We keep meeting small assembly shops that still put instant and anaerobic glue on by hand, and their beads wander. I want a desktop three-axis glue dispenser for them, sold as a working set: robot, dispensing valve with its controller, hand-held teach pendant and pressurised glue tank. Figure on 300 sets a year and a works cost of about €1,800 each. We mill, turn, weld and do sheet metal ourselves; suppliers nearby cast, forge, stamp, extrude, print, mould plastics and rubber, coat, and assemble boards.

It needs 300 x 300 x 150 mm of travel, at 500 mm/s in the flat and 300 mm/s up and down, with 6 kg on the table and 3 kg on the head. Typical work trays are 180 x 110 mm, with parts up to 100 mm tall, and the needle must also get right down to the table. Repeatability should be 0.05 mm. The robot has to stand on a 600 x 600 mm patch of bench under a shelf at 660 mm, not counting plugs; the tank can stand beside it. Two people must be able to carry the set, so 50 kg at most.

Customers have 230 V, and I'd like the set to stay within 200 W. They have shop air at 5 to 6 bar; the glue tank should be good for 4.5 bar. Needles are standard Luer lock, and air and glue tubes are 4 mm. If someone hits the emergency stop or the power fails, the head must not drop and the glue must stop. Their own people will service it on the bench, so the electrics must be reachable without turning the robot over.

**Design reasoning**

**What the numbers ask**

- Fast, light work: 500 mm/s with 6 kg on the table.
- Off-centre weight: 60 N at the table's side edge, 105 mm from the middle.
- A crash: a loaded head, taken as 8 kg at most, carries 1 J at 0.5 m/s. A bumper that gives 3.6 mm turns that into roughly 2 x 1 / 0.0036 = 560 N.
- 4.5 bar in the tank and behind the valve's seat.

**Decisions**

1. **The table moves, the bridge stands still.** A travelling bridge would carry beam, columns and loaded head, over 12 kg, against about 7.5 kg for a loaded table. The moving table costs depth: 130 + 300 = 430 mm, which fits the 600 mm patch. A one-armed beam would free one side. But 100 N at its far end, 393 mm out, would bend a single column of this section so far that the end sinks 0.7 mm; between two columns the same load bends the beam less than 0.002 mm. The bridge wins.

2. **Toothed belts and steppers, open-loop on X and Y.** A screw of 5 mm lead would have to turn at 6,000 rpm for 500 mm/s. A 20-tooth pulley of 3 mm pitch moves 60 mm a turn, so 500 rpm is enough, without a reducer. Half the motor's 1.2 N m over a 9.55 mm pitch radius gives just over 62 N. At 6,400 steps a turn, one step is 0.0094 mm. Servos would report lost steps, but the cost aim decides for steppers that home on optical sensors; only Z needs an encoder.

3. **Profile rails under everything.** The edge load on the table lifts the far rail by 60 x 73 / 64 = 68 N. Miniature 15 rails, rated 4.61 kN, take that in either direction. X has two 12 mm rails and Z one 15 mm rail.

4. **A hollow beam that hides its motor.** The beam is 96 mm high and 69 mm deep behind the rails, with an 8 mm front wall and 4 mm elsewhere. It weighs about 2.5 kg; solid bar would weigh 9. The X motor lies inside, behind a hatch. The carriage reaches round the front cover through slots of 8 mm, too narrow for a finger.

5. **A vertical axis that holds without power.** A motor and brake standing on top of the housing would reach 580 + 8 + 51 + 25 = 664 mm, above the shelf. So the motor lies behind the housing, over the beam, and drives a 2 mm pitch belt, 40 mm a turn. Slide and payload, about 4.2 kg, weigh 41 N; the motor gives 54 N running. A belt runs backwards under load, so a spring-applied brake of 0.5 N m holds 0.5 / 0.00637 = 78 N without power.

6. **Extruded walls, not castings.** Front and side walls, columns, beam, saddle, carriage, Z housing and slide are 6063 profiles. The die gives chambers, ledges and screw lands, and we mill only seats, cut-outs and holes. That serves the cost aim better than castings machined all round. Dowels in a hole and a slot set the bridge square.

7. **Glue touches no metal inside the valve.** Anaerobic glue sets against metal, so the chamber is PTFE and the moving seal a silicone diaphragm. PTFE creeps, so steel sleeves carry the screws' load past it. Glue at 4.5 bar pushes on 8 mm with 23 N; the spring shuts with 35 N. To open, 5 bar on 125 mm² gives 63 N against 39 N of spring. Without air, the spring has 12 N left over the glue to shut the valve against seal friction.

8. **A tank from standard tube.** Stainless tube, 139.7 x 3, sees 0.45 x 133.7 / 6 = 10 MPa. The flat bottom, 4.76 mm thick, sees about 110 MPa if its weld is counted as a hinge. Three swing bolts share 7.2 kN from the lid. The glue stands in a bottle, and its tube runs unbroken through the lid.

9. **Electrics in a drawer.** Supply, drivers and motion board sit on a tray that slides out backwards with the rear panel. Leads have 350 mm of slack. The stop drops a relay that cuts brake and valve at once and the drivers 0.2 s later, so the brake closes before the motor lets go.

**Making, by family**

- Profiles: extruded 6063, rail and block seats milled.
- Deck, table, tool plate, end blocks, toothed jaws, forks, corner and Z caps, valve body: 6061, milled from plate or bar. Threads and seats face few sides, to save set-ups.
- Floor, tray, rear panel: DC01 sheet, laser-cut and powder coated; only the tray is folded. Earth points stay bare.
- Hood, end plates, hatch, controller case: 5052 sheet. Y cover: 304, against glue and solvent.
- Pendant shells: injection-moulded ABS with 1 degree of draft. Keypad and diaphragm: moulded silicone.
- Plain jaws, home flags, chamber plate: laser-cut 304. Fluid chamber: milled PTFE.
- Piston, valve cap, stroke screw, risers, tank rim: turned. Tank: TIG welded.

**Bought**

Rails, motors, pulleys, idlers, belts, drivers, 24 V supply, switches, sensors, drag chain, regulators, gauges, air fittings, Luer adapter and needles.

**Cables and tubes**

X and Z leads rise in the left column. The Z leads go on through a drag chain of 38 mm radius, tied at both ends. Motors, brake and the X and Z sensors unplug. Air and glue tubes to the head hang free in bows.

**Assembly**

1. Fit the controls in the front wall; add side walls and deck.
2. Fit Y rails, motor and end blocks; close the belt round its idler on the bench, drop it in, then add saddle, cover and table.
3. Bolt on columns and beam; build X the same way.
4. Dowel on the Z housing; add drive, slide, cover, hood and chain.
5. Fit the floor with its feet, start the drawer into the base from behind, plug it in and slide it home.
6. Mount tool plate, bracket and valve, then controller, pendant and tank.

For service, the drawer comes out with the robot on its feet, and the valve comes off with two screws from the side.

**Check against the brief**

- Travel 300 x 300 x 150 mm: met; bumpers stand 1 mm beyond.
- Needle to table: met. The valve bracket's holes in the tool plate sit low enough for the standard needle to reach 1 mm below the table's top, which takes up tolerances. With the holes 3 mm higher it would stop 2 mm short, and thinner flat work would need a plate under it. A careless program can bend the needle.
- Parts 100 mm tall: met, about 124 mm free under the head.
- Trays 180 x 110 mm: met, table 210 x 130 mm.
- Speeds and payloads: to be tested. I estimate 6 m/s² on X and Y and 2 m/s² upwards on Z.
- Repeatability 0.05 mm: to be tested; the step size allows it.
- Space: met, about 515 wide, 501 deep and 591 mm high without plugs, cords and tubes.
- Mass 50 kg: 41 kg estimated; to be weighed.
- 200 W: about (24 V x 5.6 A + 15 W) / 0.85 = 176 W estimated; to be tested.
- 230 V: met; both supplies take it, the larger with its selector switch set to 230 V.
- Air 5 to 6 bar: met on force.
- Tank 4.5 bar: missed for now, as I haven't worked out the shell where the lugs pull on it; after that it is to be pressure-tested. Each pair puts 2.4 kN x 22 mm = 53 N m into a 3 mm wall, and 1.43 x 53 = 76 N m in a first test with water at 1.43 x 4.5 = 6.4 bar. The wall must be worked out for that before the test, with a pad under the lugs if it needs one.
- Stop and power failure: brake force met; the brake's timing, and the valve's shutting on its spring alone, are to be tested.
- Service on the bench: met for everything on the drawer, though with it 350 mm out the foremost terminals are still about 50 mm under the deck and are reached from behind; the front switches and the Y motor are reached through the rear opening, which is to be tested. The valve controller slides off backwards after two deck screws, and four more open it.
- Luer needles and 4 mm tubes: met.
- €1,800: not costed; bought parts, tooling and hours must be priced for 300 sets a year before release. Profiles, open-loop steppers on X and Y and standard tube serve it; the Z encoder adds to it.

**Weak spots I accept, but for two**

- Two belt runs at 35 N put 70 N on motor shafts that allow 75 N, so tension must be measured. A stalled axis can pull 125 N for a moment, above that rating. That I don't accept: shaft and bearings must be worked out for 125 N with the motor's maker, or the pulleys need an outer bearing.
- Z has only 13 N to spare going up with full payload.
- Lost steps go unseen until the next homing. On Z I don't accept that, as a stall would let the loaded head fall with the brake open: that motor needs an encoder, and a driver that shuts the brake when steps are lost. Its price and length have to be worked out, as two plugs hang close behind the brake, and so has its lead's way through column and chain.
- The controller on the deck limits a fixture to about 140 mm left of centre when the table is at the rear. It also has its own mains lead and switch.
- Only wipers, bearing lips and covers keep dirt out.

To the buyer: the model that follows doesn't yet have proven tank lugs or the Z encoder. Both hold up its release, because people could get hurt. The overload on the motor shafts must be settled before release too.

design.py (build123d, millimetres) builds the pieces and their assembly, and ends with product, the parts list, where each made piece names the folder of its shop programs. Its other words: bodies: what moves as one, the first standing still; joins: how the copies of a body hold; joints: a tree, each at 0 in the pose drawn; stops: copies that meet at the end of a range; loops: pins that close a linkage; couples: gears, screws, belts and cables; springs: their two ends; cables: drawn only; order: each copy with the way it comes from, and how far; show: about six seconds of the product at work; bends: pressed aside as the other moves; in_place: wound, tied or threaded where it sits; carries: the load of its use; yearly: how many are made in a year; spec: the ratings, loads, sizes and flows of such a product; drives: what moves each axis; tools: tool points with their payload. Part 1 of 5:

FILE: design.py
"""Desktop three-axis glue dispenser, 300 x 300 x 150, with valve, valve controller, teach pendant and pressure tank."""
import math

from build123d import *


UP, DOWN, LEFT, RIGHT, FORE, AFT = (0, 0, 1), (0, 0, -1), (-1, 0, 0), (1, 0, 0), (0, -1, 0), (0, 1, 0)
CUT = Mode.SUBTRACT

# Threads: ISO metric coarse, and ISO 228 pipe threads
G18, G14 = 9.728, 13.157
PITCH = {2: 0.4, 3: 0.5, 4: 0.7, 5: 0.8, 6: 1, 8: 1.25, G18: 0.907, G14: 1.337}
CLEAR = {3: 3.4, 4: 4.5, 5: 5.5, 6: 6.6, 8: 9}
COUNTERBORE = {3: 6.2, 4: 8, 5: 10, 6: 11}
CLINCH_HOLE = {3: 4.2, 4: 5.4}
STANDOFF_L, BUSH_HOLE, LEAD_IN, WASHER_T, SPRING_WASHER_T, TAG_T, SEAL_RING_T = 10, 7, 0.5, 0.8, 0.5, 0.8, 1.5
DOWEL, DOWEL_HOLE, DOWEL_SEAT, DOWEL_SLOT = (4, 10), 3.98, 4.02, 5.5  # 4 m6, pressed half way into one piece; the other has a hole and a slot

# Stock thicknesses
PLATE, THICK_PLATE, THIN_PLATE, LUG_T = 7.94, 9.53, 6.35, 4.76
TRAY_T, CASE_T, PANEL_T, COVER_T, FLAG_T, BOARD_T = 2.28, 1.9, 1.52, 1.21, 0.91, 1.6

# Base; heights count from the deck's top
BASE_HALF, DECK_Z, FOOT_H = 230, 130, 16
LOW = FOOT_H + TRAY_T - DECK_Z
NOSE_Y, PLINTH_Y, BROW_Y, DECK_FRONT, DECK_REAR = -245, -233, -201, -190, 243.5
NOSE_TOP, NOSE_LOW, PLINTH_TOP = -28, -47, -64
FRONT_OUTLINE = [(DECK_FRONT, 0), (BROW_Y, 0, 3), (NOSE_Y, NOSE_TOP, 3), (NOSE_Y, NOSE_LOW, 2), (PLINTH_Y, PLINTH_TOP, 2), (PLINTH_Y, LOW, 1)]
SLOPE = math.degrees(math.atan2(-NOSE_TOP, BROW_Y - NOSE_Y))
FRONT_WALL, CAP_T, SIDE_W, SKIN = 3, 8, 24, 4
T_SLOT = 12  # from the outer face; takes M5 slot nuts
SIDE_WEBS, WEB, SIDE_PORT = (-30, -85), 10, 14
LEDGE_W, LEDGE_T = 14, 4
DECK_SCREW_IN, DECK_SCREWS_Y, DOWEL_Y = 32, (-170, -40, 90, 220), 103
FLOOR_SCREW_IN, FLOOR_SCREWS_Y = 12, (-160, -35, 90, 215)
FLOOR_FRONT_SCREWS = [(x, -219) for x in (-190, -65, 65, 190)]
FEET = [(s * x, y) for s in (-1, 1) for x, y in ((170, -195), (195, 205))]
BUTTONS_X, STOP_X, ROCKER_X, SOCKET_X, PLINTH_Z = (10, 60, 160), 110, 125, -130, -88
ROCKER_CUT, DSUB_CUT, DSUB_PITCH = (28.5, 22), (19.6, 11.4), 25  # D-sub shell size E
GROMMET_CUT = (22, 16)
CABLE_WINDOW, CABLE_WINDOW_Y, CABLE_WINDOW_Z, DRAW_HOLE = (20, 10), 135, -58, 20  # too low for a finger

# The tray and the rear panel make a drawer that slides on the floor
TRAY_HALF, TRAY_FRONT, TRAY_LAP, TRAY_TONGUE, TRAY_FLANGE, TRAY_SCREWS = 184, -180, 10, (150, -212), 22, [(-150, 13), (150, 13)]
SUPPLY_AT, SUPPLY_HOLES = (125, 50), (50, 150)
DRIVERS_X, DRIVER_Y, DRIVER_HOLES = (-165, -110, -55), 35, 112  # DM542 fixing slots
FILTER_AT, FILTER_HOLES = (140, -135), 54
STRIP_AT, STRIP_HOLES = (45, -135), 62
EARTH_AT, REAR_EARTH_AT, FRONT_EARTH_AT, DECK_EARTH_AT = (150, 185), (125, -40), (160, -218), (15, -130)
MOTION_AT, MOTION_SIZE, MOTION_HOLES = (-100, -110), (160, 100), [(x, y) for x in (-75, 0, 75) for y in (-45, 45)]
MOTION_PLUGS = {"X step": (-64, 43), "Z step": (-50, 43), "Y step": (-36, 43), "X home": (-23, 43), "Z home": (-11, 43), "Y home": (11, 43), "brake": (22, 43), "fan": (33, 43),
                "pendant": (-62, -43), "serial": (-48, -43), "valve": (-34, -43), "start": (-21, -43), "purge": (-10, -43), "stop": (12, -43), "reset": (27, -43),
                "supply": (60, -42), "drives": (42, -42)}
INLET_AT, INLET_CUT, INLET_HOLES = (175, -55), (27.5, 32), 40  # IEC 60320 C14
FAN_AT, FAN_HOLES = (-100, -58), 50
IO_AT, SERIAL_AT, GX_HOLE = (-180, -40), (-180, -80), 16.2

# Guides: rail width, height, hole pitch; block height, gap, width, length, steel length, holes along and across, thread depth
MGN15 = (15, 10, 40, 16, 4, 32, 42.1, 26.7, 20, 25, 4)
MGN12 = (12, 8, 25, 13, 3, 27, 34.7, 21.7, 15, 20, 3.5)
# Belts: pitch, width, back and land from the pitch line, tooth depth, tooth width
HTD3 = (3, 10, 0.8, 0.38, 1.15, 2)
GT2 = (2, 10, 0.38, 0.25, 0.7, 1.1)
# Motors: flange, length, hole pitch, pilot, pilot height, shaft, shaft length, front cap, rear cap
NEMA23 = (56.4, 56, 47.14, 38.1, 1.6, 8, 25, 5, 14)
SHORT_NEMA23 = (NEMA23[0], 51, *NEMA23[2:])
BRAKE_D, BRAKE_L, MOTOR_PLUG = 46, 25, (14, 6, 5)
TEETH, HUB_D = 20, 16  # on pulleys and idlers
BELT_HEIGHT, BELT_OFFSET, ROOF, CHANNEL = 12, 3, 23, 15.5
IDLER_L, IDLER_PIN = 14, (5, 18, 4.5)
FORK_W, FORK_NOSE, FORK_BACK, FORK_CHEEK, FORK_SCREWS = 20, 5, 18.5, BELT_HEIGHT - IDLER_L / 2, (-6.5, 6.5)
FORK_H = FORK_CHEEK + IDLER_PIN[1]
JAW_L, JAW_SCREWS, PLAIN_JAW, TOOTHED_JAW, JAW_LOW = 37, (-15, 15), TRAY_T, 8.4, 2  # six teeth or more for each end of the belt
CLAMP_SCREWS = (18, 14)  # above and below the belt
BUMPER, FLAG_L, FLAG_W, FLAG_RELIEF = (12, 12), 10.5, 6, (10, 4.5, 4)  # a crash at full speed squeezes a bumper by 3.6; metal meets at 4.7
SENSOR_HOLES, FLAG_HOLES = [(-14.3, -9.5), (-14.3, 9.5)], [(0.5, 10), (7, 10)]

# Y axis
Y_FRONT, Y_REAR, TRAVEL = -180, 234, 300
Y_MID, TABLE_Y = (Y_FRONT + Y_REAR) / 2, 38
Y_RAIL_X, Y_RAIL_L, RAIL_SEAT, Y_MOTOR, Y_CENTRES = 32, 398, 1, 213, 372
Y_COVER_HALF, Y_COVER_H, Y_SKIRT, Y_COVER_SCREWS = 60, 30, 11.5, [(-47, 8), (47, 8)]
Y_BLOCK_SCREWS, Y_BUMPER, Y_SENSOR, Y_LEAD = (-38, 38), (36, 21), (-30, 13), (-54, 225)
SADDLE_L, SADDLE_H, SADDLE_HALF, WING, CHEEK_REBATE = 88, 27, 57, (1.5, 10.5), 2.5
CHEEK_X, TABLE_Z, TABLE = 65, 33, (210, 130)
CHEEK_SCREWS, TABLE_SCREWS, TABLE_GRID = (-32, 0, 32), (-24, 24), (42, 36, 5, 4)

# Bridge; the beam's y counts from the face that carries the rails
COLUMN_W, COLUMN_Y, COLUMN_PORTS, COLUMN_LOW, COLUMN_WALL = 26, (92, 162), (116, 154), -105, 5
COLUMN_SINK, COLUMN_WEB, COLUMN_SEAT, COLUMN_DOWEL = 3.5, 15, 0.5, 5
BEAM_Y, BEAM_Z, BEAM_HALF, BEAM_H, BEAM_DEEP, BEAM_LIP, BEAM_FACE, BEAM_REBATE = 101, 446, 254, 96, 69, 26, 8, 2
X_RAIL_Z, X_RAIL_L, RAIL_FLOAT, X_MOTOR, X_CENTRES = 29.5, 390, 0.5, 205, 411
X_BLOCK_IN, X_HORN, X_BLOCK_T = 228, 208, 31.5
X_BLOCK_SCREWS, X_BUMPER, X_SENSOR, X_LEAD = [(241, -32), (241, 32)], (-21, -30), (-19.5, 30), (-202.5, 30)
X_COVER_H, X_COVER_T, X_COVER_SCREWS = 76, 7.5, [(246, -15), (246, 15)]
END_SCREWS = [(4, -18), (4, 18), (BEAM_DEEP - 4.5, -43.5)]
END_TOP_SCREWS = [(242, -11), (242, 35)]
HATCH_X, HATCH, HATCH_HOLES, MOTOR_WINDOW = X_MOTOR - 15, (114, 84), (104, 66), (92, 62)  # with room for a finger on the motor's plug
HEAD_X, CARRIAGE_W, CARRIAGE_DEEP, CARRIAGE_PLATE, X_BLOCKS = -73, 90, 28, 17, (-22, 22)
EAR_Z = 44
EAR_SCREWS, EAR_DOWELS = [(x, z) for x in (-37, 37) for z in (-EAR_Z, EAR_Z)], [(0, -EAR_Z), (0, EAR_Z)]

# Z axis; y counts from the inside of the housing's back, z from the beam's middle
Z_HALF, Z_BACK, Z_DEEP, Z_LOW, Z_TOP, Z_PLUG = 48, 6, 41, -140, 134, 10
Z_RAIL_X, Z_RIB, Z_RAIL_L, Z_RAIL_MID = -18, 4, 250, -8
Z_MOTOR, Z_CENTRES, Z_JAW = (17, 95), 214, 23
Z_CAP_SCREWS = [(-43, 3), (Z_RAIL_X, 1), (43, 3)]
Z_COVER_HALF, Z_COVER_T, Z_COVER_SCREWS = 36, 3, (-15, 15)
Z_COVER_TOP, Z_COVER_LOW = Z_TOP - 5.5, Z_LOW + 3.8
Z_BUMPER, Z_SENSOR, Z_LEAD = (30, -31), (Z_RAIL_X, -20), (-38.5, 118)
SLIDE_Z, SLIDE_PAD, SLIDE_PLATE, SLIDE_DEEP, SLIDE_HALF, Z_RANGE = -28, 8, 15, 31, 51, [-82, 68]  # at the bottom the needle reaches 1 below the table's top, for tolerances
SLIDE_TOP, SLIDE_LOW, SLIDE_EAR, SLIDE_EAR_LOW, Z_BLOCKS = 71, -17, 8, -41, (4.5, 49.5)
TOOL_PLATE, TOOL_PLATE_Z = (106, 192), -17
TOOL_SCREWS = [(x, 66 - 34 * k) for x in (-46, 46) for k in range(4)]
VALVE_X, VALVE_Z, TOOL_ROWS = -26, -67, [-15 - 20 * k for k in range(5)]
HOOD_FRONT, HOOD_REAR, HOOD_LOW, HOOD_SCREWS = -12, 116, 71, [(-6, 79), (-6, 113)]

# Drag chain, 15 x 30 inside, R38
LINK_PITCH, LINK_H, LINK_HALF, LINK_BEND, LOWER_LINKS, UPPER_LINKS, RESTING_LINKS = 20, 19.6, 20, 30, 13, 6, 10
CHAIN_X, CHAIN_Y, CHAIN_SEAT = -170, 145, 10
CHAIN_SCREWS, CHAIN_WAY, TIE_TONGUE = [(22, -13.5), (22, 13.5)], (19, 18), 14
LINK_ANGLES = [0] * LOWER_LINKS + [LINK_BEND * (k + 0.5) for k in range(180 // LINK_BEND)] + [180] * UPPER_LINKS
CHAIN_PINS = [(CHAIN_X + LINK_PITCH * sum(math.cos(math.radians(a)) for a in LINK_ANGLES[:k]), CHAIN_Y,
               BEAM_Z + BEAM_H / 2 + CHAIN_SEAT + LINK_PITCH * sum(math.sin(math.radians(a)) for a in LINK_ANGLES[:k])) for k in range(len(LINK_ANGLES) + 1)]
HOOD_TOP = CHAIN_PINS[-1][2] - CHAIN_SEAT - BEAM_Z

# Diaphragm valve; z counts from the air body's underside
VALVE_W, VALVE_H, CHAMBER_H, AIR_PORTS, GLUE_PORT = 22, 48, 32, (13, 36), -18
VALVE_FRONT, VALVE_BACK, INLET_STUD, PORT_SEAL = 16.5, 19, 10, 0.8  # an O-ring of 1 mm seals the inlet
CHAMBER_PLATE_T, OUTLET_STUD, OUTLET_SEAL = 4.5, 6, (5.3, 1.15)  # an O-ring 2 x 1.5 lies on the flat end of the Luer adapter's M6 stud
VALVE_BORE, BORE_FLOOR, STEM_D, STOP_D, PISTON, STROKE = 14, 10, 6, 9, (17, 24), 0.9
DIAPHRAGM_D, DIAPHRAGM_T, RIM_SEAT, DISH_D, SEAT_Z, SQUEEZE, INLET_Y = 12, 0.6, 1.2, 8, 2.5, 0.3, 2.9
STUD_L, STUD_IN = 5, 0.8  # M2
CAP_THREAD, CAP_PITCH, CAP_IN, CAP_SEAL, PIN_TOP, STEM_SEAL_Z = 16, 1, 7, (18, 0.8), 34, 5.5
STROKE_THREAD, STROKE_PITCH, SPRING_WIRE, SPRING_FREE = 19, 0.75, 1.2, 25
VALVE_SCREWS, CHAMBER_HOLES, SLEEVE, ADAPTER_L = [(14.5, 7), (14.5, 38.5)], 14, (3.2, 5), 38
BRACKET_SCREWS, BRACKET_DOWELS, BRACKET_LOW, BRACKET_SEAT, BRACKET_LEG, BRACKET_LEDGE = [(0, -18), (0, 30)], [(0, -30), (0, 42)], -36, 3.75, (4, 9), (13, 6, 4)

# Valve controller; x and z count from the middle of its face's lower edge
BOX_AT, BOX_W, BOX_H, BOX_DEEP = (-184, 75, DECK_Z), 80, 228, 150
BOX_BUTTONS, BOX_OUTLETS = [(-21, 205), (21, 205)], [(-21, 20), (21, 20)]
BOX_GAUGE_Z, BOX_KNOB_Z, BOX_DISPLAY, DISPLAY = 96, 50, (19, 157), (14, 31)
BOX_KEYS, BOX_LAMP = [(-10, 136 + 15 * k) for k in range(4)], (22, 130)
TIMER_AT, TIMER_SIZE, TIMER_HOLES = (0, 156), (62, 76), (54, 68)
TIMER_PLUGS = {"supply": (12, -32), "solenoid": (-16, -32), "trigger": (-2, -32), "shot": (6, 32)}
BOX_SCREWS = [(y, z) for y in (13, BOX_DEEP - 13) for z in (40, BOX_H - 40)]
BOX_FEET, BOX_FOOT = [(y, z) for y in (20, BOX_DEEP - 20) for z in (20, BOX_H - 20)], (18, 5)
BOX_TAB, BOX_TAB_SCREWS = (-10, 36, 15), [(x, BOX_DEEP + 8) for x in (-2, 28)]
BOX_INLET_Z, BOX_SOCKET_Z, BOX_AIR = 190, 120, [(-15, 25), (15, 25)]
SOLENOID_AT, BOX_SUPPLY_AT, BOX_EARTH_AT, COVER_EARTH_AT = (90, 76), (85, 172), (130, 140), (115, 140)

# Teach pendant; y counts from its plug end
PENDANT_AT, PENDANT_L, PENDANT_H, PENDANT_SPLIT, GRIP_HALF, SCREEN_HALF, SHELL = (154, -176, DECK_Z), 152, 28, 12, 42, 56, 2.5
KEYPAD_Y, KEYPAD_T, KEY, KEY_HOLLOW, KEY_WEB = 56, 1.5, (13, 12), 6.5, 0.5
SWITCH_H, KEY_PLAY, PLUNGER_D = 5, 0.2, 4  # the switch closes after 0.45 of the key's 1 mm of travel
KEYS = [(16 * i - 24, KEYPAD_Y + 16 * j - 24) for j in range(4) for i in range(4)]
SCREEN_Y, SCREEN, DRAFT = 118, (64, 34), 1
SHUT_OFF = 4  # degrees, where the mould's halves shut on each other behind the socket's flange
PENDANT_BOARD, PENDANT_BOARD_Y, PENDANT_BOARD_Z, PENDANT_PLUG = (72, 126), 78, 18, (-12, 92)
PENDANT_BOARD_SCREWS = [(x, y) for x in (-30, 30) for y in (20, 92)]
SHELL_SEAT, SHELL_SCREWS = 9, [(-28, 10.5), (28, 10.5), (-45, 124), (45, 124)]

# Pressure tank, from 5 1/2 inch tube
TANK_AT, TANK_TURN, TANK_D, TANK_WALL, TANK_H, LID_D = (-338, -87, 0), 15, 139.7, 3, 199, 160
RIM_H, RIM_D, SEAL_D, SEAL_CORD, SEAL_GROOVE = 10, 156, 138, 4, (4.4, 3)
BOLT_R, BOLT_ANGLES, PIVOT_Z, LUG_GAP, EAR_R = 92, (99, 219, 339), 129, 10, 104
AIR_PORT, GLUE_OUTLET, RELIEF_PORT, VENT_PORT = (15, -45), (46, -20), (-48, -24), (-40, 22)
RISER_BORE, RISER_STUD, NIPPLE_IN, GLAND_DEPTH = 5.5, 10, 7, 8
FLATS, FLATS_Z = 15, (4, 16)
RISER_D, AIR_RISER_H, NIPPLE_L, GLUE_RISER_H, REGULATOR_W, REGULATOR_TURN = 17.5, 50, 30, 86.5, 30, 20
BOTTLE_D, BOTTLE_MOUTH, BOTTLE_H = 128, 116, 158  # wherever it stands in the tank, the dip tube finds its mouth


def frame(origin, x_dir, z_dir):
    return Location(Plane(origin, x_dir, z_dir))


def grid(dx, dy, at=(0, 0)):
    return [(at[0] + i * dx / 2, at[1] + j * dy / 2) for i in ((-1, 1) if dx else (0,)) for j in ((-1, 1) if dy else (0,))]


def on(way, level, points):
    """Places on a face at that level which looks along way; points are the two other coordinates, in the order x, y, z."""
    k = [abs(w) for w in way].index(1)
    return [frame((*p[:k], level, *p[k:]), AFT if k == 0 else RIGHT, way) for p in points]


def within(place, places):
    return [place * p for p in places]


def rail_holes(size, length):
    count = int((length - 12) // size[2]) + 1
    return [((k - (count - 1) / 2) * size[2], 0) for k in range(count)]


def pitch_radius(belt):
    return TEETH * belt[0] / (2 * math.pi)


def jaw_faces(belt):
    """Where the belt's back and its land lie on the clamped run."""
    return -pitch_radius(belt) - belt[2], -pitch_radius(belt) + belt[3]


def jaw_holes(belt):
    return [(s, jaw_faces(belt)[1] + TOOTHED_JAW - 3.6) for s in JAW_SCREWS]


# Where the sub-assemblies stand
DECK = Pos(0, 0, DECK_Z)
FLOOR, TRAY = (Pos(0, 0, FOOT_H + k * TRAY_T) for k in (1, 2))
REAR = Pos(0, DECK_REAR, DECK_Z)
SADDLE = DECK * Pos(0, TABLE_Y, 0)
BEAM = Pos(0, BEAM_Y, BEAM_Z)
CARRIAGE = BEAM * Pos(HEAD_X, -MGN12[3], 0)
HOUSING = CARRIAGE * Pos(0, -CARRIAGE_DEEP - Z_BACK, 0)
SLIDE = HOUSING * Pos(0, -Z_RIB - MGN15[3], SLIDE_Z)
VALVE = SLIDE * Pos(VALVE_X, -SLIDE_DEEP - PLATE - THIN_PLATE - VALVE_BACK, VALVE_Z)
BOX, PENDANT, TANK = Pos(BOX_AT), Pos(PENDANT_AT), Pos(TANK_AT) * Rot(0, 0, TANK_TURN)
LID = TANK * Pos(0, 0, TANK_H + PLATE)
ON_SLOPE = Pos(0, (BROW_Y + NOSE_Y) / 2, NOSE_TOP / 2) * Rot(SLOPE, 0, 0)

# In each drive's own frame the motor stands at the origin, x points to the idler and z away from the mounting face
Y_DRIVE, Y_CLAMP = frame((BELT_OFFSET, Y_MOTOR, 0), FORE, UP), frame((BELT_OFFSET, 0, 0), FORE, UP)
X_DRIVE, X_CLAMP = frame((X_MOTOR, 0, -BELT_OFFSET), LEFT, FORE), frame((0, MGN12[3], -BELT_OFFSET), LEFT, FORE)
Z_DRIVE, Z_CLAMP = frame((Z_MOTOR[0], 0, Z_MOTOR[1]), DOWN, FORE), frame((Z_MOTOR[0], Z_RIB + MGN15[3], Z_JAW), DOWN, FORE)
Z_ROOF = Z_RIB + MGN15[3] + SLIDE_PAD
COLUMN_TOP = BEAM_Z - BEAM_H / 2 + COLUMN_SEAT - DECK_Z
Y_RAILS = [frame((x, Y_MID, -RAIL_SEAT), AFT, UP) for x in (-Y_RAIL_X, Y_RAIL_X)]
X_RAILS = [frame((0, 0, z), RIGHT, FORE) for z in (-X_RAIL_Z, X_RAIL_Z)]
Z_RAILS = [frame((Z_RAIL_X, -Z_RIB, Z_RAIL_MID), UP, FORE)]
Y_BLOCK_TOPS = [frame((x, y, MGN15[3] - RAIL_SEAT), AFT, UP) for x, y in grid(2 * Y_RAIL_X, 45)]
X_BLOCK_TOPS = [frame((x, 0, z), RIGHT, FORE) for z in (-X_RAIL_Z, X_RAIL_Z) for x in X_BLOCKS]
Z_BLOCK_TOPS = [frame((Z_RAIL_X, 0, z), UP, FORE) for z in Z_BLOCKS]
Y_HOME, Y_FLAG = (frame((Y_SENSOR[0], y, Y_SENSOR[1]), RIGHT, FORE) for y in (0, SADDLE_L / 2))
X_HOME, X_FLAG = (frame((x, X_SENSOR[0] + y, X_SENSOR[1]), FORE, RIGHT) for x, y in ((-X_HORN, 0), (-CARRIAGE_W / 2, MGN12[3])))
Z_HOME, Z_FLAG = (frame((Z_SENSOR[0], Z_SENSOR[1] + y, z), RIGHT, DOWN) for y, z in ((0, -Z_PLUG), (Z_RIB + MGN15[3], SLIDE_TOP)))
BLOCK_GRIP = {MGN15: 8.5, MGN12: 9}  # metal under the heads of the M3 x 12 screws


def rail_screws(rails, size, length, level=0):
    return [rail * p for rail in rails for p in on(UP, level, rail_holes(size, length))]


def block_screws(tops, size):
    return [top * p for top in tops for p in on(UP, BLOCK_GRIP[size], grid(size[8], size[9]))]


# Features; each works on the part that is being built


def block(x0, x1, y0, y1, z0, z1, mode=Mode.ADD):
    with Locations(((x0 + x1) / 2, (y0 + y1) / 2, (z0 + z1) / 2)):
        Box(abs(x1 - x0), abs(y1 - y0), abs(z1 - z0), mode=mode)


def rod(d, z0, z1, points=((0, 0),), mode=Mode.ADD):
    with Locations(*[(x, y, (z0 + z1) / 2) for x, y in points]):
        Cylinder(d / 2, abs(z1 - z0), mode=mode)


def drafted(d, root, tip, points, mode=Mode.ADD):
    """Moulded bosses or wells that are d across at the tip."""
    with Locations(*on(UP if tip > root else DOWN, root, points)):
        Cone(d / 2 + abs(tip - root) * math.tan(math.radians(DRAFT)), d / 2, abs(tip - root), align=(Align.CENTER, Align.CENTER, Align.MIN), mode=mode)


def studs(places, d, height, mode=Mode.ADD):
    with Locations(*places):
        Cylinder(d / 2, height, align=(Align.CENTER, Align.CENTER, Align.MIN), mode=mode)


def drilled(places, d, depth):
    with Locations(*places):
        Cylinder(d / 2, depth, align=(Align.CENTER, Align.CENTER, Align.MAX), mode=CUT)


def tapped(places, m, depth):
    """A blind thread, with its tap drill three pitches deeper."""
    drilled(places, m, depth)
    drilled(places, round(m - PITCH[m], 1), depth + 3 * PITCH[m])


def lead_in(places, d):
    with Locations(*places):
        Cone(d / 2, d / 2 + LEAD_IN, LEAD_IN, align=(Align.CENTER, Align.CENTER, Align.MAX), mode=CUT)


def slotted(place, length, width, depth):
    """Along the place's x."""
    extrude(place * pads(length, width, width / 2), amount=-depth, mode=CUT)


def counterbored(seats, m, below, above):
    drilled(seats, CLEAR[m], below)
    studs(seats, COUNTERBORE[m], above, CUT)


def countersunk(places, m, depth):
    """For ISO 10642 heads."""
    drilled(places, CLEAR[m], depth)
    with Locations(*places):
        Cone(m / 2, 1.12 * m, 0.62 * m, align=(Align.CENTER, Align.CENTER, Align.MAX), mode=CUT)


def outline(*corners):
    """A closed sketch through corners (u, v) or (u, v, radius)."""
    with BuildSketch() as sketch:
        Polygon(*[c[:2] for c in corners], align=None)
        for u, v, radius in (c for c in corners if len(c) == 3):
            fillet(sketch.vertices().sort_by_distance((u, v, 0))[0], radius)
    return sketch.sketch


def about_u(*half):
    """An outline from its half above the u axis."""
    return outline(*half, *[(c[0], -c[1], *c[2:]) for c in half[::-1]])


def about_v(*half):
    """An outline from its half to the right of the v axis."""
    return outline(*half, *[(-c[0], *c[1:]) for c in half[::-1]])


def pads(width, height, radius, points=((0, 0),)):
    with BuildSketch() as sketch:
        with Locations(*points):
            if not radius:
                Rectangle(width, height)
            elif 2 * radius < min(width, height):
                RectangleRounded(width, height, radius)
            else:
                SlotOverall(max(width, height), min(width, height), rotation=90 * (height > width))
    return sketch.sketch


def hexagon(across_flats):
    with BuildSketch() as sketch:
        RegularPolygon(across_flats / 2, 6, major_radius=False)
    return sketch.sketch


def bent(t, *corners):
    """The section of a strip bent at right angles, inner radius t. Corners lie on its outside and run anticlockwise."""
    ways = [(Vector(b) - Vector(a)).normalized() for a, b in zip(corners, corners[1:])]
    inward = [Vector(-w.Y, w.X) * t for w in ways]
    inner = [Vector(c) + a + b for c, a, b in zip(corners, [Vector(), *inward], [*inward, Vector()])]
    return outline(corners[0], *[(*c, 2 * t) for c in corners[1:-1]], corners[-1],
                   (inner[-1].X, inner[-1].Y), *[(p.X, p.Y, t) for p in inner[-2:0:-1]], (inner[0].X, inner[0].Y))


def prism(axis, sketch, start, end, mode=Mode.ADD):
    """Extrudes a sketch along x, y or z; the sketch's u and v are the two other axes."""
    plane, way = {"x": (Plane.YZ, RIGHT), "y": (Plane.XZ, AFT), "z": (Plane.XY, UP)}[axis]
    extrude(Pos(Vector(way) * min(start, end)) * (plane * sketch), amount=abs(end - start), dir=way, mode=mode)


def turned(*corners, mode=Mode.ADD):
    """Revolves corners (radius, z) about z."""
    revolve(Plane.XZ * outline(*corners), Axis.Z, mode=mode)


# Base


def front_wall_section():
    down, along = FRONT_WALL / math.cos(math.radians(SLOPE)), math.tan(math.radians(SLOPE))
    nose, plinth = NOSE_Y + FRONT_WALL, PLINTH_Y + FRONT_WALL
    return outline(*FRONT_OUTLINE, (-213, LOW, 1), (-213, LOW + 2.4), (-207, LOW + 3.4), (-207, LOW + 6, 1), (-223, LOW + 6, 1), (-223, LOW + 10, 2), (plinth, LOW + 10, 2),
                   (plinth, PLINTH_TOP + 1, 2), (nose + 6.5, PLINTH_TOP + 9, 2), (nose + 6.5, NOSE_LOW + 6, 3), (nose, NOSE_LOW + 6, 2),
                   (nose, NOSE_TOP - down + FRONT_WALL * along, 1), (BROW_Y, -down, 1), (BROW_Y, -9, 2), (DECK_FRONT, -9, 1))


FRONT_PORTS = [(-195.5, -4.5), (NOSE_Y + 5, NOSE_LOW + 1), (PLINTH_Y + 5, LOW + 5)]


def make_front_wall():
    half = BASE_HALF - CAP_T
    with BuildPart() as wall:
        prism("x", front_wall_section(), -half, half)
        drilled([ON_SLOPE * Pos(x, 0) for x in BUTTONS_X], 19.5, FRONT_WALL + 0.5)
        drilled([ON_SLOPE * Pos(STOP_X, 0)], 22.5, FRONT_WALL + 0.5)
        prism("y", pads(*ROCKER_CUT, 1.7, [(ROCKER_X, PLINTH_Z)]), PLINTH_Y, PLINTH_Y + FRONT_WALL, CUT)
        prism("y", pads(*DSUB_CUT, 2, [(SOCKET_X, PLINTH_Z)]), PLINTH_Y, PLINTH_Y + FRONT_WALL, CUT)
        drilled(on(FORE, PLINTH_Y, grid(DSUB_PITCH, 0, (SOCKET_X, PLINTH_Z))), 3, FRONT_WALL)
        drilled(on(DOWN, LOW, FLOOR_FRONT_SCREWS + [FRONT_EARTH_AT]), 4, 6)
        tapped(on(LEFT, -half, FRONT_PORTS) + on(RIGHT, half, FRONT_PORTS), 4, 10)
    return wall.part


def side_wall_section(side):
    """side: 1 on the right, -1 on the left; u = 0 is the outer face."""
    corners = [(0, LOW, 1), (0, -2), (2, 0), (T_SLOT - 2.6, 0), (T_SLOT - 2.6, -2), (T_SLOT - 5, -2), (T_SLOT - 5, -6, 1), (T_SLOT + 5, -6, 1), (T_SLOT + 5, -2),
               (T_SLOT + 2.6, -2), (T_SLOT + 2.6, 0), (SIDE_W, 0), (SIDE_W, -PLATE), (SIDE_W + LEDGE_W, -PLATE, 1), (SIDE_W + LEDGE_W, -PLATE - LEDGE_T, 1),
               (SIDE_W, -PLATE - LEDGE_T, 2), (SIDE_W, LOW, 1)]
    levels = [-10, *[z + k * WEB / 2 for z in SIDE_WEBS for k in (1, -1)], LOW + 8]
    with BuildSketch() as section:
        add(outline(*[(-side * c[0], *c[1:]) for c in corners]))
        for top, low in zip(levels[::2], levels[1::2]):
            add(pads(SIDE_W - 2 * SKIN, top - low, 3, [(-side * SIDE_W / 2, (top + low) / 2)]), mode=CUT)
    return section.sketch


COLUMN_BOLTS, COLUMN_DOWELS = [(y, z) for y in COLUMN_PORTS for z in SIDE_WEBS], [(DOWEL_Y, z) for z in SIDE_WEBS]


def make_side_wall(side):
    ports = [(-side * SIDE_PORT, z) for z in SIDE_WEBS]
    with BuildPart() as wall:
        prism("y", side_wall_section(side), DECK_FRONT, DECK_REAR)
        tapped(on(FORE, DECK_FRONT, ports) + on(AFT, DECK_REAR, ports), 5, 12)
        tapped(on((side, 0, 0), 0, COLUMN_BOLTS), 6, 15)
        drilled(on(DOWN, -PLATE - LEDGE_T, [(-side * DECK_SCREW_IN, y) for y in DECK_SCREWS_Y]), CLEAR[4], LEDGE_T)
        drilled(on(DOWN, LOW, [(-side * FLOOR_SCREW_IN, y) for y in FLOOR_SCREWS_Y]), 4, 8)
        drilled(on((side, 0, 0), 0, COLUMN_DOWELS), DOWEL_HOLE, 6)
        if side < 0:
            prism("x", pads(*GROMMET_CUT, 3.5, [(CABLE_WINDOW_Y, CABLE_WINDOW_Z)]), 0, SIDE_W, CUT)
            drilled([Pos(DECK_SCREW_IN, DOWEL_Y, -PLATE)], DOWEL_SEAT, LEDGE_T)
        else:
            slotted(Pos(-DECK_SCREW_IN, DOWEL_Y, -PLATE), DOWEL_SLOT, DOWEL_SEAT, LEDGE_T)
    return wall.part


def make_corner_cap(side):
    with BuildPart() as cap:
        prism("x", outline(*FRONT_OUTLINE[:4], (PLINTH_Y, PLINTH_TOP, 6), FRONT_OUTLINE[5], (DECK_FRONT, LOW)), 0, -side * CAP_T)
        block(-side * CAP_T, -side * 21, DECK_FRONT - 10, DECK_FRONT, SIDE_WEBS[1] - 8, SIDE_WEBS[0] + 8)  # tongue
        drilled(on(FORE, DECK_FRONT - 10, [(-side * SIDE_PORT, z) for z in SIDE_WEBS]), CLEAR[5], 10)
        drilled(on((side, 0, 0), 0, FRONT_PORTS), CLEAR[4], CAP_T)
    return cap.part


DECK_SCREWS = [(s * (BASE_HALF - DECK_SCREW_IN), y) for s in (-1, 1) for y in DECK_SCREWS_Y]
DECK_DOWELS = grid(2 * (BASE_HALF - DECK_SCREW_IN), 0, (0, DOWEL_Y))
END_BLOCK_SCREWS = [(x, y) for y in (Y_FRONT - THICK_PLATE / 2, Y_REAR + THICK_PLATE / 2) for x in Y_BLOCK_SCREWS]


def make_deck():
    half = BASE_HALF - SIDE_W - 0.2
    with BuildPart() as deck:
        block(-half, half, DECK_FRONT + 0.2, DECK_REAR - 0.2, -PLATE, 0)
        prism("z", pads(MGN15[0] + 0.1, Y_RAIL_L + 10, 4.5, grid(2 * Y_RAIL_X, 0, (0, Y_MID))), -RAIL_SEAT, 0, CUT)
        drilled(rail_screws(Y_RAILS, MGN15, Y_RAIL_L), 3, PLATE)
        drilled([Y_DRIVE], NEMA23[3] + 0.1, PLATE)  # NEMA 23 face
        lead_in(within(Y_DRIVE, on(DOWN, -PLATE, [(0, 0)])), NEMA23[3] + 0.1)
        drilled(within(Y_DRIVE, on(UP, 0, grid(NEMA23[2], NEMA23[2]))) + on(UP, 0, [DECK_EARTH_AT]) + within(Pos(*BOX_AT[:2]), on(UP, 0, BOX_TAB_SCREWS)), 4, PLATE)
        drilled(on(UP, 0, END_BLOCK_SCREWS), CLEAR[4], PLATE)
        drilled(on(UP, 0, [Y_LEAD]), BUSH_HOLE, PLATE)
        drilled(on(DOWN, -PLATE, DECK_SCREWS), 4, 5.3)  # blind, so that the top stays plain
        drilled(on(DOWN, -PLATE, DECK_SCREWS), 3.3, 6.8)
        drilled(on(DOWN, -PLATE, DECK_DOWELS), DOWEL_HOLE, 6)
    return deck.part


FLOOR_SCREWS = [(s * (BASE_HALF - FLOOR_SCREW_IN), y) for s in (-1, 1) for y in FLOOR_SCREWS_Y] + FLOOR_FRONT_SCREWS
UNIT_SCREWS = [p for x in DRIVERS_X for p in grid(0, DRIVER_HOLES, (x, DRIVER_Y))] + grid(FILTER_HOLES, 0, FILTER_AT) + grid(STRIP_HOLES, 0, STRIP_AT)


def make_floor():
    front, rear, inner = PLINTH_Y + 6, DECK_REAR - 0.5, TRAY_HALF - TRAY_LAP
    with BuildPart() as floor:
        prism("z", about_v((BASE_HALF - 4, front, 4), (BASE_HALF - 4, rear, 4), (inner, rear, 4), (inner, TRAY_FRONT + TRAY_LAP, 4)), -TRAY_T, 0)
        drilled(on(UP, 0, FLOOR_SCREWS), CLEAR[4], TRAY_T)
        drilled(on(UP, 0, FEET), CLEAR[8], TRAY_T)
    return floor.part


def make_tray():
    half, tip = TRAY_TONGUE
    with BuildPart() as tray:
        prism("x", bent(TRAY_T, (TRAY_FRONT, -TRAY_T), (DECK_REAR, -TRAY_T), (DECK_REAR, TRAY_FLANGE - TRAY_T)), -TRAY_HALF, TRAY_HALF)
        prism("z", about_v((half - 10, tip, 4), (half, TRAY_FRONT)), -TRAY_T, 0)  # goes under the front wall's lip
        drilled(on(UP, 0, grid(*SUPPLY_HOLES, SUPPLY_AT) + [EARTH_AT]), CLEAR[4], TRAY_T)
        drilled(on(UP, 0, UNIT_SCREWS) + on(AFT, DECK_REAR, TRAY_SCREWS), CLINCH_HOLE[4], TRAY_T)
        drilled(within(Pos(*MOTION_AT), on(UP, 0, MOTION_HOLES)), CLINCH_HOLE[3], TRAY_T)
        prism("z", pads(60, 4, 2, [(15, -40 + 12 * k) for k in range(12)]), -TRAY_T, 0, CUT)  # air intake
    return tray.part


REAR_SCREWS = [(s * (BASE_HALF - SIDE_PORT), z) for s in (-1, 1) for z in SIDE_WEBS]


def make_rear_panel():
    with BuildPart() as panel:
        prism("y", pads(2 * BASE_HALF, -LOW, 2, [(0, LOW / 2)]), 0, PANEL_T)
        drilled(on(AFT, PANEL_T, REAR_SCREWS), CLEAR[5], PANEL_T)
        drilled(on(AFT, PANEL_T, grid(FAN_HOLES, FAN_HOLES, FAN_AT) + [REAR_EARTH_AT] + [(x, LOW + TRAY_T + z) for x, z in TRAY_SCREWS]), CLEAR[4], PANEL_T)
        drilled(on(AFT, PANEL_T, grid(INLET_HOLES, 0, INLET_AT) + grid(DSUB_PITCH, 0, SERIAL_AT)), CLEAR[3], PANEL_T)
        drilled(on(AFT, PANEL_T, [IO_AT]), GX_HOLE, PANEL_T)
        prism("y", pads(*INLET_CUT, 2, [INLET_AT]), 0, PANEL_T, CUT)
        prism("y", pads(*DSUB_CUT, 2, [SERIAL_AT]), 0, PANEL_T, CUT)
        for rise, length in ((3.5, 56), (10.5, 52), (17.5, 42), (24.5, 26)):
            prism("y", pads(length, 4.5, 2.25, grid(0, 2 * rise, FAN_AT)), 0, PANEL_T, CUT)
    return panel.part


def make_motion_board():
    with BuildPart() as board:
        prism("z", pads(*MOTION_SIZE, 0), 0, BOARD_T)
        drilled(on(UP, BOARD_T, MOTION_HOLES), 3.2, BOARD_T)
    return board.part


# Belt drives


def make_idler_fork():
    with BuildPart() as fork:
        block(-FORK_NOSE, FORK_BACK, -FORK_W / 2, FORK_W / 2, 0, FORK_H)
        block(-FORK_NOSE, FORK_BACK - 6, -FORK_W / 2, FORK_W / 2, FORK_CHEEK, FORK_CHEEK + IDLER_L + 0.2, CUT)
        rod(IDLER_PIN[0] + 0.02, BELT_HEIGHT, FORK_H, mode=CUT)
        rod(4, 0, FORK_CHEEK, mode=CUT)
        drilled(on(RIGHT, FORK_BACK, [(y, BELT_HEIGHT) for y in FORK_SCREWS]), 3, 6)
    return fork.part


CLAMP_HOLES = grid(*CLAMP_SCREWS, (0, BELT_HEIGHT))


def make_plain_jaw():
    with BuildPart() as jaw:
        prism("y", pads(JAW_L, 2 * (BELT_HEIGHT - JAW_LOW), 2, [(0, BELT_HEIGHT)]), -PLAIN_JAW, 0)
        drilled(on(AFT, 0, CLAMP_HOLES), CLEAR[3], PLAIN_JAW)
    return jaw.part


def make_toothed_jaw(belt, roof):
    pitch, _, _, _, depth, _ = belt
    groove, count = {HTD3: (2.4, 12), GT2: (1.2, 17)}[belt]
    with BuildPart() as jaw:
        block(-JAW_L / 2, JAW_L / 2, 0, TOOTHED_JAW, JAW_LOW, roof)
        prism("z", pads(groove, 2 * depth + 0.1, 0, [((k - (count - 1) / 2) * pitch, 0) for k in range(count)]), JAW_LOW, roof, CUT)
        tapped(on(UP, roof, [(s, TOOTHED_JAW - 3.6) for s in JAW_SCREWS]), 3, 9)
        drilled(on(AFT, TOOTHED_JAW, CLAMP_HOLES), 3, TOOTHED_JAW)
    return jaw.part


def make_home_flag():
    with BuildPart() as flag:
        prism("x", bent(FLAG_T, (14, 0), (-FLAG_T / 2, 0), (-FLAG_T / 2, -FLAG_L)), -FLAG_W / 2, FLAG_W / 2)
        block(-FLAG_W / 2, 10.5, 4, 14, -FLAG_T, 0)
        drilled(on(UP, 0, FLAG_HOLES), CLEAR[3], FLAG_T)
    return flag.part


# Y axis


def make_y_end_block(end):
    """end: -1 at the front, with the belt's tension screws; 1 at the rear, with the home sensor. y = 0 is the inner face."""
    outer, inward = end * THICK_PLATE, (0, -end, 0)
    with BuildPart() as piece:
        block(-SADDLE_HALF, SADDLE_HALF, 0, outer, 0, SADDLE_H)
        tapped(on(DOWN, 0, [(x, outer / 2) for x in Y_BLOCK_SCREWS]), 4, 10)
        drilled(on(inward, 0, Y_COVER_SCREWS), 3, THICK_PLATE)
        drilled(on(inward, 0, [Y_BUMPER]), 4, THICK_PLATE)
        if end < 0:
            counterbored(on(FORE, -4, [(BELT_OFFSET + x, BELT_HEIGHT) for x in FORK_SCREWS]), 3, 4, THICK_PLATE)
            drilled(on(AFT, 0, [(BELT_OFFSET, BELT_HEIGHT)]), 3, THICK_PLATE)
        else:
            drilled(within(Y_HOME, on(UP, 0, SENSOR_HOLES)), 3, THICK_PLATE)
            slotted(Y_HOME, *FLAG_RELIEF)
    return piece.part


SADDLE_SEAT, SADDLE_LEG, WING_X = MGN15[3] - RAIL_SEAT, Y_RAIL_X + MGN15[5] / 2 + 1, CHEEK_X + CHEEK_REBATE


def saddle_section():
    return about_v((CHANNEL, ROOF), (CHANNEL, SADDLE_SEAT), (SADDLE_LEG, SADDLE_SEAT), (SADDLE_LEG, WING[0]), (WING_X, WING[0]), (WING_X, WING[1]), (SADDLE_HALF, WING[1]), (SADDLE_HALF, SADDLE_H))


CHEEK_HOLES = [(y, sum(WING) / 2) for y in CHEEK_SCREWS]


def make_saddle():
    with BuildPart() as saddle:
        prism("y", saddle_section(), -SADDLE_L / 2, SADDLE_L / 2)
        prism("z", pads(2 * CHANNEL, 48, 6, [(0, -SADDLE_L / 2)]), ROOF, SADDLE_H, CUT)  # room for the idler fork
        counterbored(block_screws(Y_BLOCK_TOPS, MGN15), 3, BLOCK_GRIP[MGN15], 5)
        countersunk(within(Y_CLAMP, on(UP, SADDLE_H, jaw_holes(HTD3))), 3, SADDLE_H - ROOF)
        tapped(on(LEFT, -WING_X, CHEEK_HOLES) + on(RIGHT, WING_X, CHEEK_HOLES), 4, 10)
        tapped(within(Y_FLAG, on(DOWN, 0, FLAG_HOLES)), 3, 6)
    return saddle.part


def make_table_cheek():
    with BuildPart() as cheek:
        block(0, THICK_PLATE, -TABLE[1] / 2, TABLE[1] / 2, WING[0], TABLE_Z)
        block(0, CHEEK_REBATE, -TABLE[1] / 2, TABLE[1] / 2, *WING, CUT)  # sits on the saddle's wing
        drilled(on(RIGHT, THICK_PLATE, CHEEK_HOLES), CLEAR[4], THICK_PLATE)
        tapped(on(UP, TABLE_Z, [(THICK_PLATE / 2, y) for y in TABLE_SCREWS]), 5, 10)
    return cheek.part


TABLE_SEATS = on(UP, 4, [(s * (CHEEK_X + THICK_PLATE / 2), y) for s in (-1, 1) for y in TABLE_SCREWS])


def make_table():
    with BuildPart() as table:
        prism("z", pads(*TABLE, 2), 0, THICK_PLATE)
        with GridLocations(*TABLE_GRID):
            Hole(2)  # M4, for fixtures
        counterbored(TABLE_SEATS, 5, 4, THICK_PLATE)
    return table.part


def make_y_cover():
    front, rear, relief = Y_FRONT - THICK_PLATE - COVER_T, Y_REAR + THICK_PLATE + COVER_T, 2.5 * COVER_T
    with BuildPart() as cover:
        prism("y", bent(COVER_T, (Y_COVER_HALF, Y_SKIRT), (Y_COVER_HALF, Y_COVER_H), (-Y_COVER_HALF, Y_COVER_H), (-Y_COVER_HALF, Y_SKIRT)), front + relief, rear - relief)
        prism("x", bent(COVER_T, (rear, 0.5), (rear, Y_COVER_H), (front, Y_COVER_H), (front, 0.5)), relief - Y_COVER_HALF, Y_COVER_HALF - relief)
        drilled(on(FORE, front, Y_COVER_SCREWS) + on(AFT, rear, Y_COVER_SCREWS), CLEAR[3], COVER_T)
    return cover.part


# Bridge


def column_section(side):
    (front, rear), (first, second) = COLUMN_Y, COLUMN_PORTS
    with BuildSketch() as section:
        add(pads(COLUMN_W, rear - front, 1.5, [(side * COLUMN_W / 2, (front + rear) / 2)]))
        for a, b in ((front + COLUMN_WALL, first - COLUMN_WEB / 2), (first + COLUMN_WEB / 2, second - COLUMN_WEB / 2)):
            add(pads(COLUMN_W - 2 * COLUMN_WALL, b - a, 1, [(side * COLUMN_W / 2, (a + b) / 2)]), mode=CUT)
    return section.sketch


def make_column(side):
    inward = (-side, 0, 0)
    with BuildPart() as column:
        prism("z", column_section(side), COLUMN_LOW, COLUMN_TOP)
        tapped(on(UP, COLUMN_TOP, [(side * COLUMN_W / 2, y) for y in COLUMN_PORTS]), 6, 15)
        drilled(on(UP, COLUMN_TOP, [(side * COLUMN_DOWEL, COLUMN_PORTS[0])]), DOWEL_HOLE, 6)
        counterbored(on((side, 0, 0), side * (COLUMN_W - COLUMN_SINK), COLUMN_BOLTS), 6, COLUMN_W, COLUMN_SINK)
        drilled(on(inward, 0, COLUMN_DOWELS[:1]), DOWEL_SEAT, COLUMN_WALL)
        slotted(frame((0, *COLUMN_DOWELS[1]), UP, inward), DOWEL_SLOT, DOWEL_SEAT, COLUMN_WALL)
        if side < 0:
            prism("x", pads(CABLE_WINDOW[0], 28, 2.5, [(CABLE_WINDOW_Y, CABLE_WINDOW_Z + 7)]), 0, -COLUMN_WALL, CUT)
            drilled(on(LEFT, -COLUMN_W, [(CABLE_WINDOW_Y, CABLE_WINDOW_Z)]), DRAW_HOLE, COLUMN_WALL)  # the leads are turned into the base here
    return column.part


def beam_section():
    top, inner, back, shoulder = BEAM_H / 2, BEAM_H / 2 - SKIN, BEAM_DEEP - SKIN, X_RAIL_Z + MGN12[0] / 2
    with BuildSketch() as section:
        add(about_u((0, shoulder), (-1.5, shoulder), (-1.5, inner), (-BEAM_LIP, inner, 0.5), (-BEAM_LIP, top, 1), (BEAM_DEEP, top, 2)))  # the lips leave 8 mm to the cover, too little for a finger
        add(about_u((BEAM_FACE, inner, 1), (back - 4.5, inner, 1), (back - 4.5, inner - 4.5, 2), (back, inner - 4.5, 1)), mode=CUT)
        add(pads(3, 2 * RAIL_FLOAT, 0, [(-1.5, shoulder)]), mode=CUT)  # the lower rail lies against its shoulder; the carriage aligns the upper one
    return section.sketch


BEAM_BOLTS = [(s * (BASE_HALF + COLUMN_W / 2), y - BEAM_Y) for s in (-1, 1) for y in COLUMN_PORTS]
BEAM_DOWELS = on(DOWN, COLUMN_SEAT - BEAM_H / 2, grid(2 * (BASE_HALF + COLUMN_DOWEL), 0, (0, COLUMN_PORTS[0] - BEAM_Y)))
HATCH_SCREWS = grid(*HATCH_HOLES, (HATCH_X, 0))
BEAM_WINDOW = (-BASE_HALF - COLUMN_W / 2, CABLE_WINDOW_Y - BEAM_Y)


def both_ends(points):
    return [(s * x, v) for s in (-1, 1) for x, v in points]


def make_beam():
    top, lane = BEAM_H / 2, CHAIN_Y - BEAM_Y
    with BuildPart() as beam:
        prism("x", beam_section(), -BEAM_HALF, BEAM_HALF)
        drilled(rail_screws(X_RAILS, MGN12, X_RAIL_L), 3, BEAM_FACE)
        drilled([X_DRIVE], NEMA23[3] + 0.1, BEAM_FACE)  # NEMA 23 face
        lead_in(within(X_DRIVE, on(DOWN, -BEAM_FACE, [(0, 0)])), NEMA23[3] + 0.1)
        drilled(within(X_DRIVE, on(UP, 0, grid(NEMA23[2], NEMA23[2]))) + on(FORE, 0, both_ends(X_BLOCK_SCREWS)), 4, BEAM_FACE)
        drilled(on(FORE, 0, [X_LEAD]), BUSH_HOLE, BEAM_FACE)  # sensor lead
        prism("y", pads(*MOTOR_WINDOW, 6, [(HATCH_X, -BELT_OFFSET)]), BEAM_DEEP - SKIN, BEAM_DEEP, CUT)
        drilled(on(AFT, BEAM_DEEP, HATCH_SCREWS), 3, SKIN)
        drilled(on(DOWN, -top, BEAM_BOLTS), CLEAR[6], SKIN)
        drilled(on(UP, top, BEAM_BOLTS), 10.5, SKIN + 1)  # way for the column bolts and their key
        prism("z", pads(*GROMMET_CUT[::-1], 3.5, [BEAM_WINDOW]), -top, SKIN - top, CUT)
        drilled(on(UP, top, [(CHAIN_X - CHAIN_WAY[0], lane)]), CHAIN_WAY[1], SKIN)
        drilled(on(UP, top, [(CHAIN_X - x, lane + y) for x, y in CHAIN_SCREWS] + both_ends(END_TOP_SCREWS)), 3, SKIN)
        tapped(on(LEFT, -BEAM_HALF, END_SCREWS) + on(RIGHT, BEAM_HALF, END_SCREWS), 3, 7)
        for s in (-1, 1):  # room for the end plates' bends, and the columns' seats
            block(s * (BEAM_HALF - BEAM_REBATE), s * BEAM_HALF, -BEAM_LIP, BEAM_DEEP, top - BEAM_REBATE, top, CUT)
            block(s * (BASE_HALF - 0.5), s * BEAM_HALF, -BEAM_LIP, BEAM_DEEP, -top, COLUMN_SEAT - top, CUT)
        drilled(BEAM_DOWELS[:1], DOWEL_SEAT, SKIN)
        slotted(BEAM_DOWELS[1], DOWEL_SLOT, DOWEL_SEAT, SKIN)
    return beam.part

def make_x_end_block(side):
    """side: -1 on the left, with the belt's tension screws and the home sensor. x = 0 is the beam's end."""
    half, home = BEAM_H / 2 - SKIN - 0.5, Pos(-side * BEAM_HALF, 0, 0)
    root, horn = side * (X_BLOCK_IN - BEAM_HALF), side * (X_HORN - BEAM_HALF)
    with BuildPart() as piece:
        prism("y", about_u((root, 16, 6), (horn, 16), (horn, half), (0, half)), -X_BLOCK_T, 0)
        for s in (-1, 1):  # clears the rails' shoulders
            block(0, horn, -2, 0, s * (X_RAIL_Z + MGN12[0] / 2 - 0.2), s * half, CUT)
        counterbored(within(home, on(FORE, -23, [(side * x, z) for x, z in X_BLOCK_SCREWS])), 4, 23, X_BLOCK_T)
        tapped(within(home, on(FORE, -X_BLOCK_T, [(side * x, z) for x, z in X_COVER_SCREWS])), 3, 8)
        tapped(on((-side, 0, 0), horn, [X_BUMPER]), 4, 8)
        if side < 0:
            counterbored(on(LEFT, root - 11, [(-BELT_HEIGHT, z - BELT_OFFSET) for z in FORK_SCREWS]), 3, 11, root)
            for d, depth in ((CLEAR[4], root - 8), (3, root)):  # the jack screw, which locks the belt's tension
                drilled(on(LEFT, 0, [(-BELT_HEIGHT, -BELT_OFFSET)]), d, depth)
            tapped(within(home * X_HOME, on(UP, 0, SENSOR_HOLES)), 3, 6)
            slotted(home * X_HOME, *FLAG_RELIEF)
    return piece.part


def beam_cover_section():
    half, rib = X_COVER_H / 2, X_COVER_SCREWS[1][1]
    return about_u((-X_COVER_T, half - 12, 20), (-2.5, half, 1), (0, half), (0, half - 3), (3 - X_COVER_T, half - 13, 5), (3 - X_COVER_T, rib + 3.5, 1),
                   (0, rib + 3.5), (0, rib - 3.5), (3 - X_COVER_T, rib - 3.5, 1))


def make_beam_cover():
    with BuildPart() as cover:
        prism("x", beam_cover_section(), -BEAM_HALF, BEAM_HALF)
        drilled(on(FORE, -X_COVER_T, both_ends(X_COVER_SCREWS)), CLEAR[3], X_COVER_T)
    return cover.part


def make_beam_end_plate(side):
    top = BEAM_H / 2 + CASE_T
    corners = [(side * CASE_T, COLUMN_SEAT + 0.3 - BEAM_H / 2), (side * CASE_T, top), (-side * 26, top)]
    with BuildPart() as plate:
        prism("y", bent(CASE_T, *corners[::side]), -X_BLOCK_T - X_COVER_T, BEAM_DEEP)
        drilled(on((side, 0, 0), side * CASE_T, END_SCREWS), CLEAR[3], CASE_T)
        drilled(on(UP, top, [(side * (x - BEAM_HALF), y) for x, y in END_TOP_SCREWS]), CLEAR[3], CASE_T)
    return plate.part


def make_motor_hatch():
    with BuildPart() as hatch:
        prism("y", pads(*HATCH, 3), 0, PANEL_T)
        drilled(on(AFT, PANEL_T, grid(*HATCH_HOLES)), CLEAR[3], PANEL_T)
        prism("y", pads(48, 4, 2, [(0, 10 * k) for k in range(-2, 3)]), 0, PANEL_T, CUT)
    return hatch.part


def carriage_section():
    roof, shoulder = MGN12[3] - ROOF, MGN12[3] - BEAM_LIP - 1
    return about_u((roof, CHANNEL), (0, CHANNEL), (0, EAR_Z - 1), (shoulder, EAR_Z - 1), (shoulder, EAR_Z + 5), (-CARRIAGE_DEEP, EAR_Z + 5), (-CARRIAGE_DEEP, EAR_Z - 5), (-CARRIAGE_PLATE, EAR_Z - 5))


def make_x_carriage():
    with BuildPart() as carriage:
        prism("x", carriage_section(), -CARRIAGE_W / 2, CARRIAGE_W / 2)
        counterbored(block_screws(X_BLOCK_TOPS, MGN12), 3, BLOCK_GRIP[MGN12], CARRIAGE_DEEP)
        countersunk(within(X_CLAMP, on(UP, MGN12[3] + CARRIAGE_PLATE, jaw_holes(HTD3))), 3, 8)
        tapped(on(FORE, -CARRIAGE_DEEP, EAR_SCREWS), 4, 9.5)
        drilled(on(FORE, -CARRIAGE_DEEP, EAR_DOWELS), DOWEL_HOLE, 6)
        tapped(within(X_FLAG, on(DOWN, 0, FLAG_HOLES)), 3, 6)
    return carriage.part


# Z axis


def z_housing_section():
    inner, rail = Z_HALF - SKIN, MGN15[0] / 2
    return outline((-Z_HALF, Z_BACK, 1), (-Z_HALF, -Z_DEEP, 1.5), (-inner, -Z_DEEP, 1), (-inner, 0, 1), (Z_RAIL_X - rail - 2, 0), (Z_RAIL_X - rail - 2, -Z_RIB - 2), (Z_RAIL_X - rail, -Z_RIB - 2),
                   (Z_RAIL_X - rail, -Z_RIB), (Z_RAIL_X + rail + 1, -Z_RIB), (Z_RAIL_X + rail + 1, 0), (inner, 0, 1), (inner, -Z_DEEP, 1), (Z_HALF, -Z_DEEP, 1.5), (Z_HALF, Z_BACK, 1))
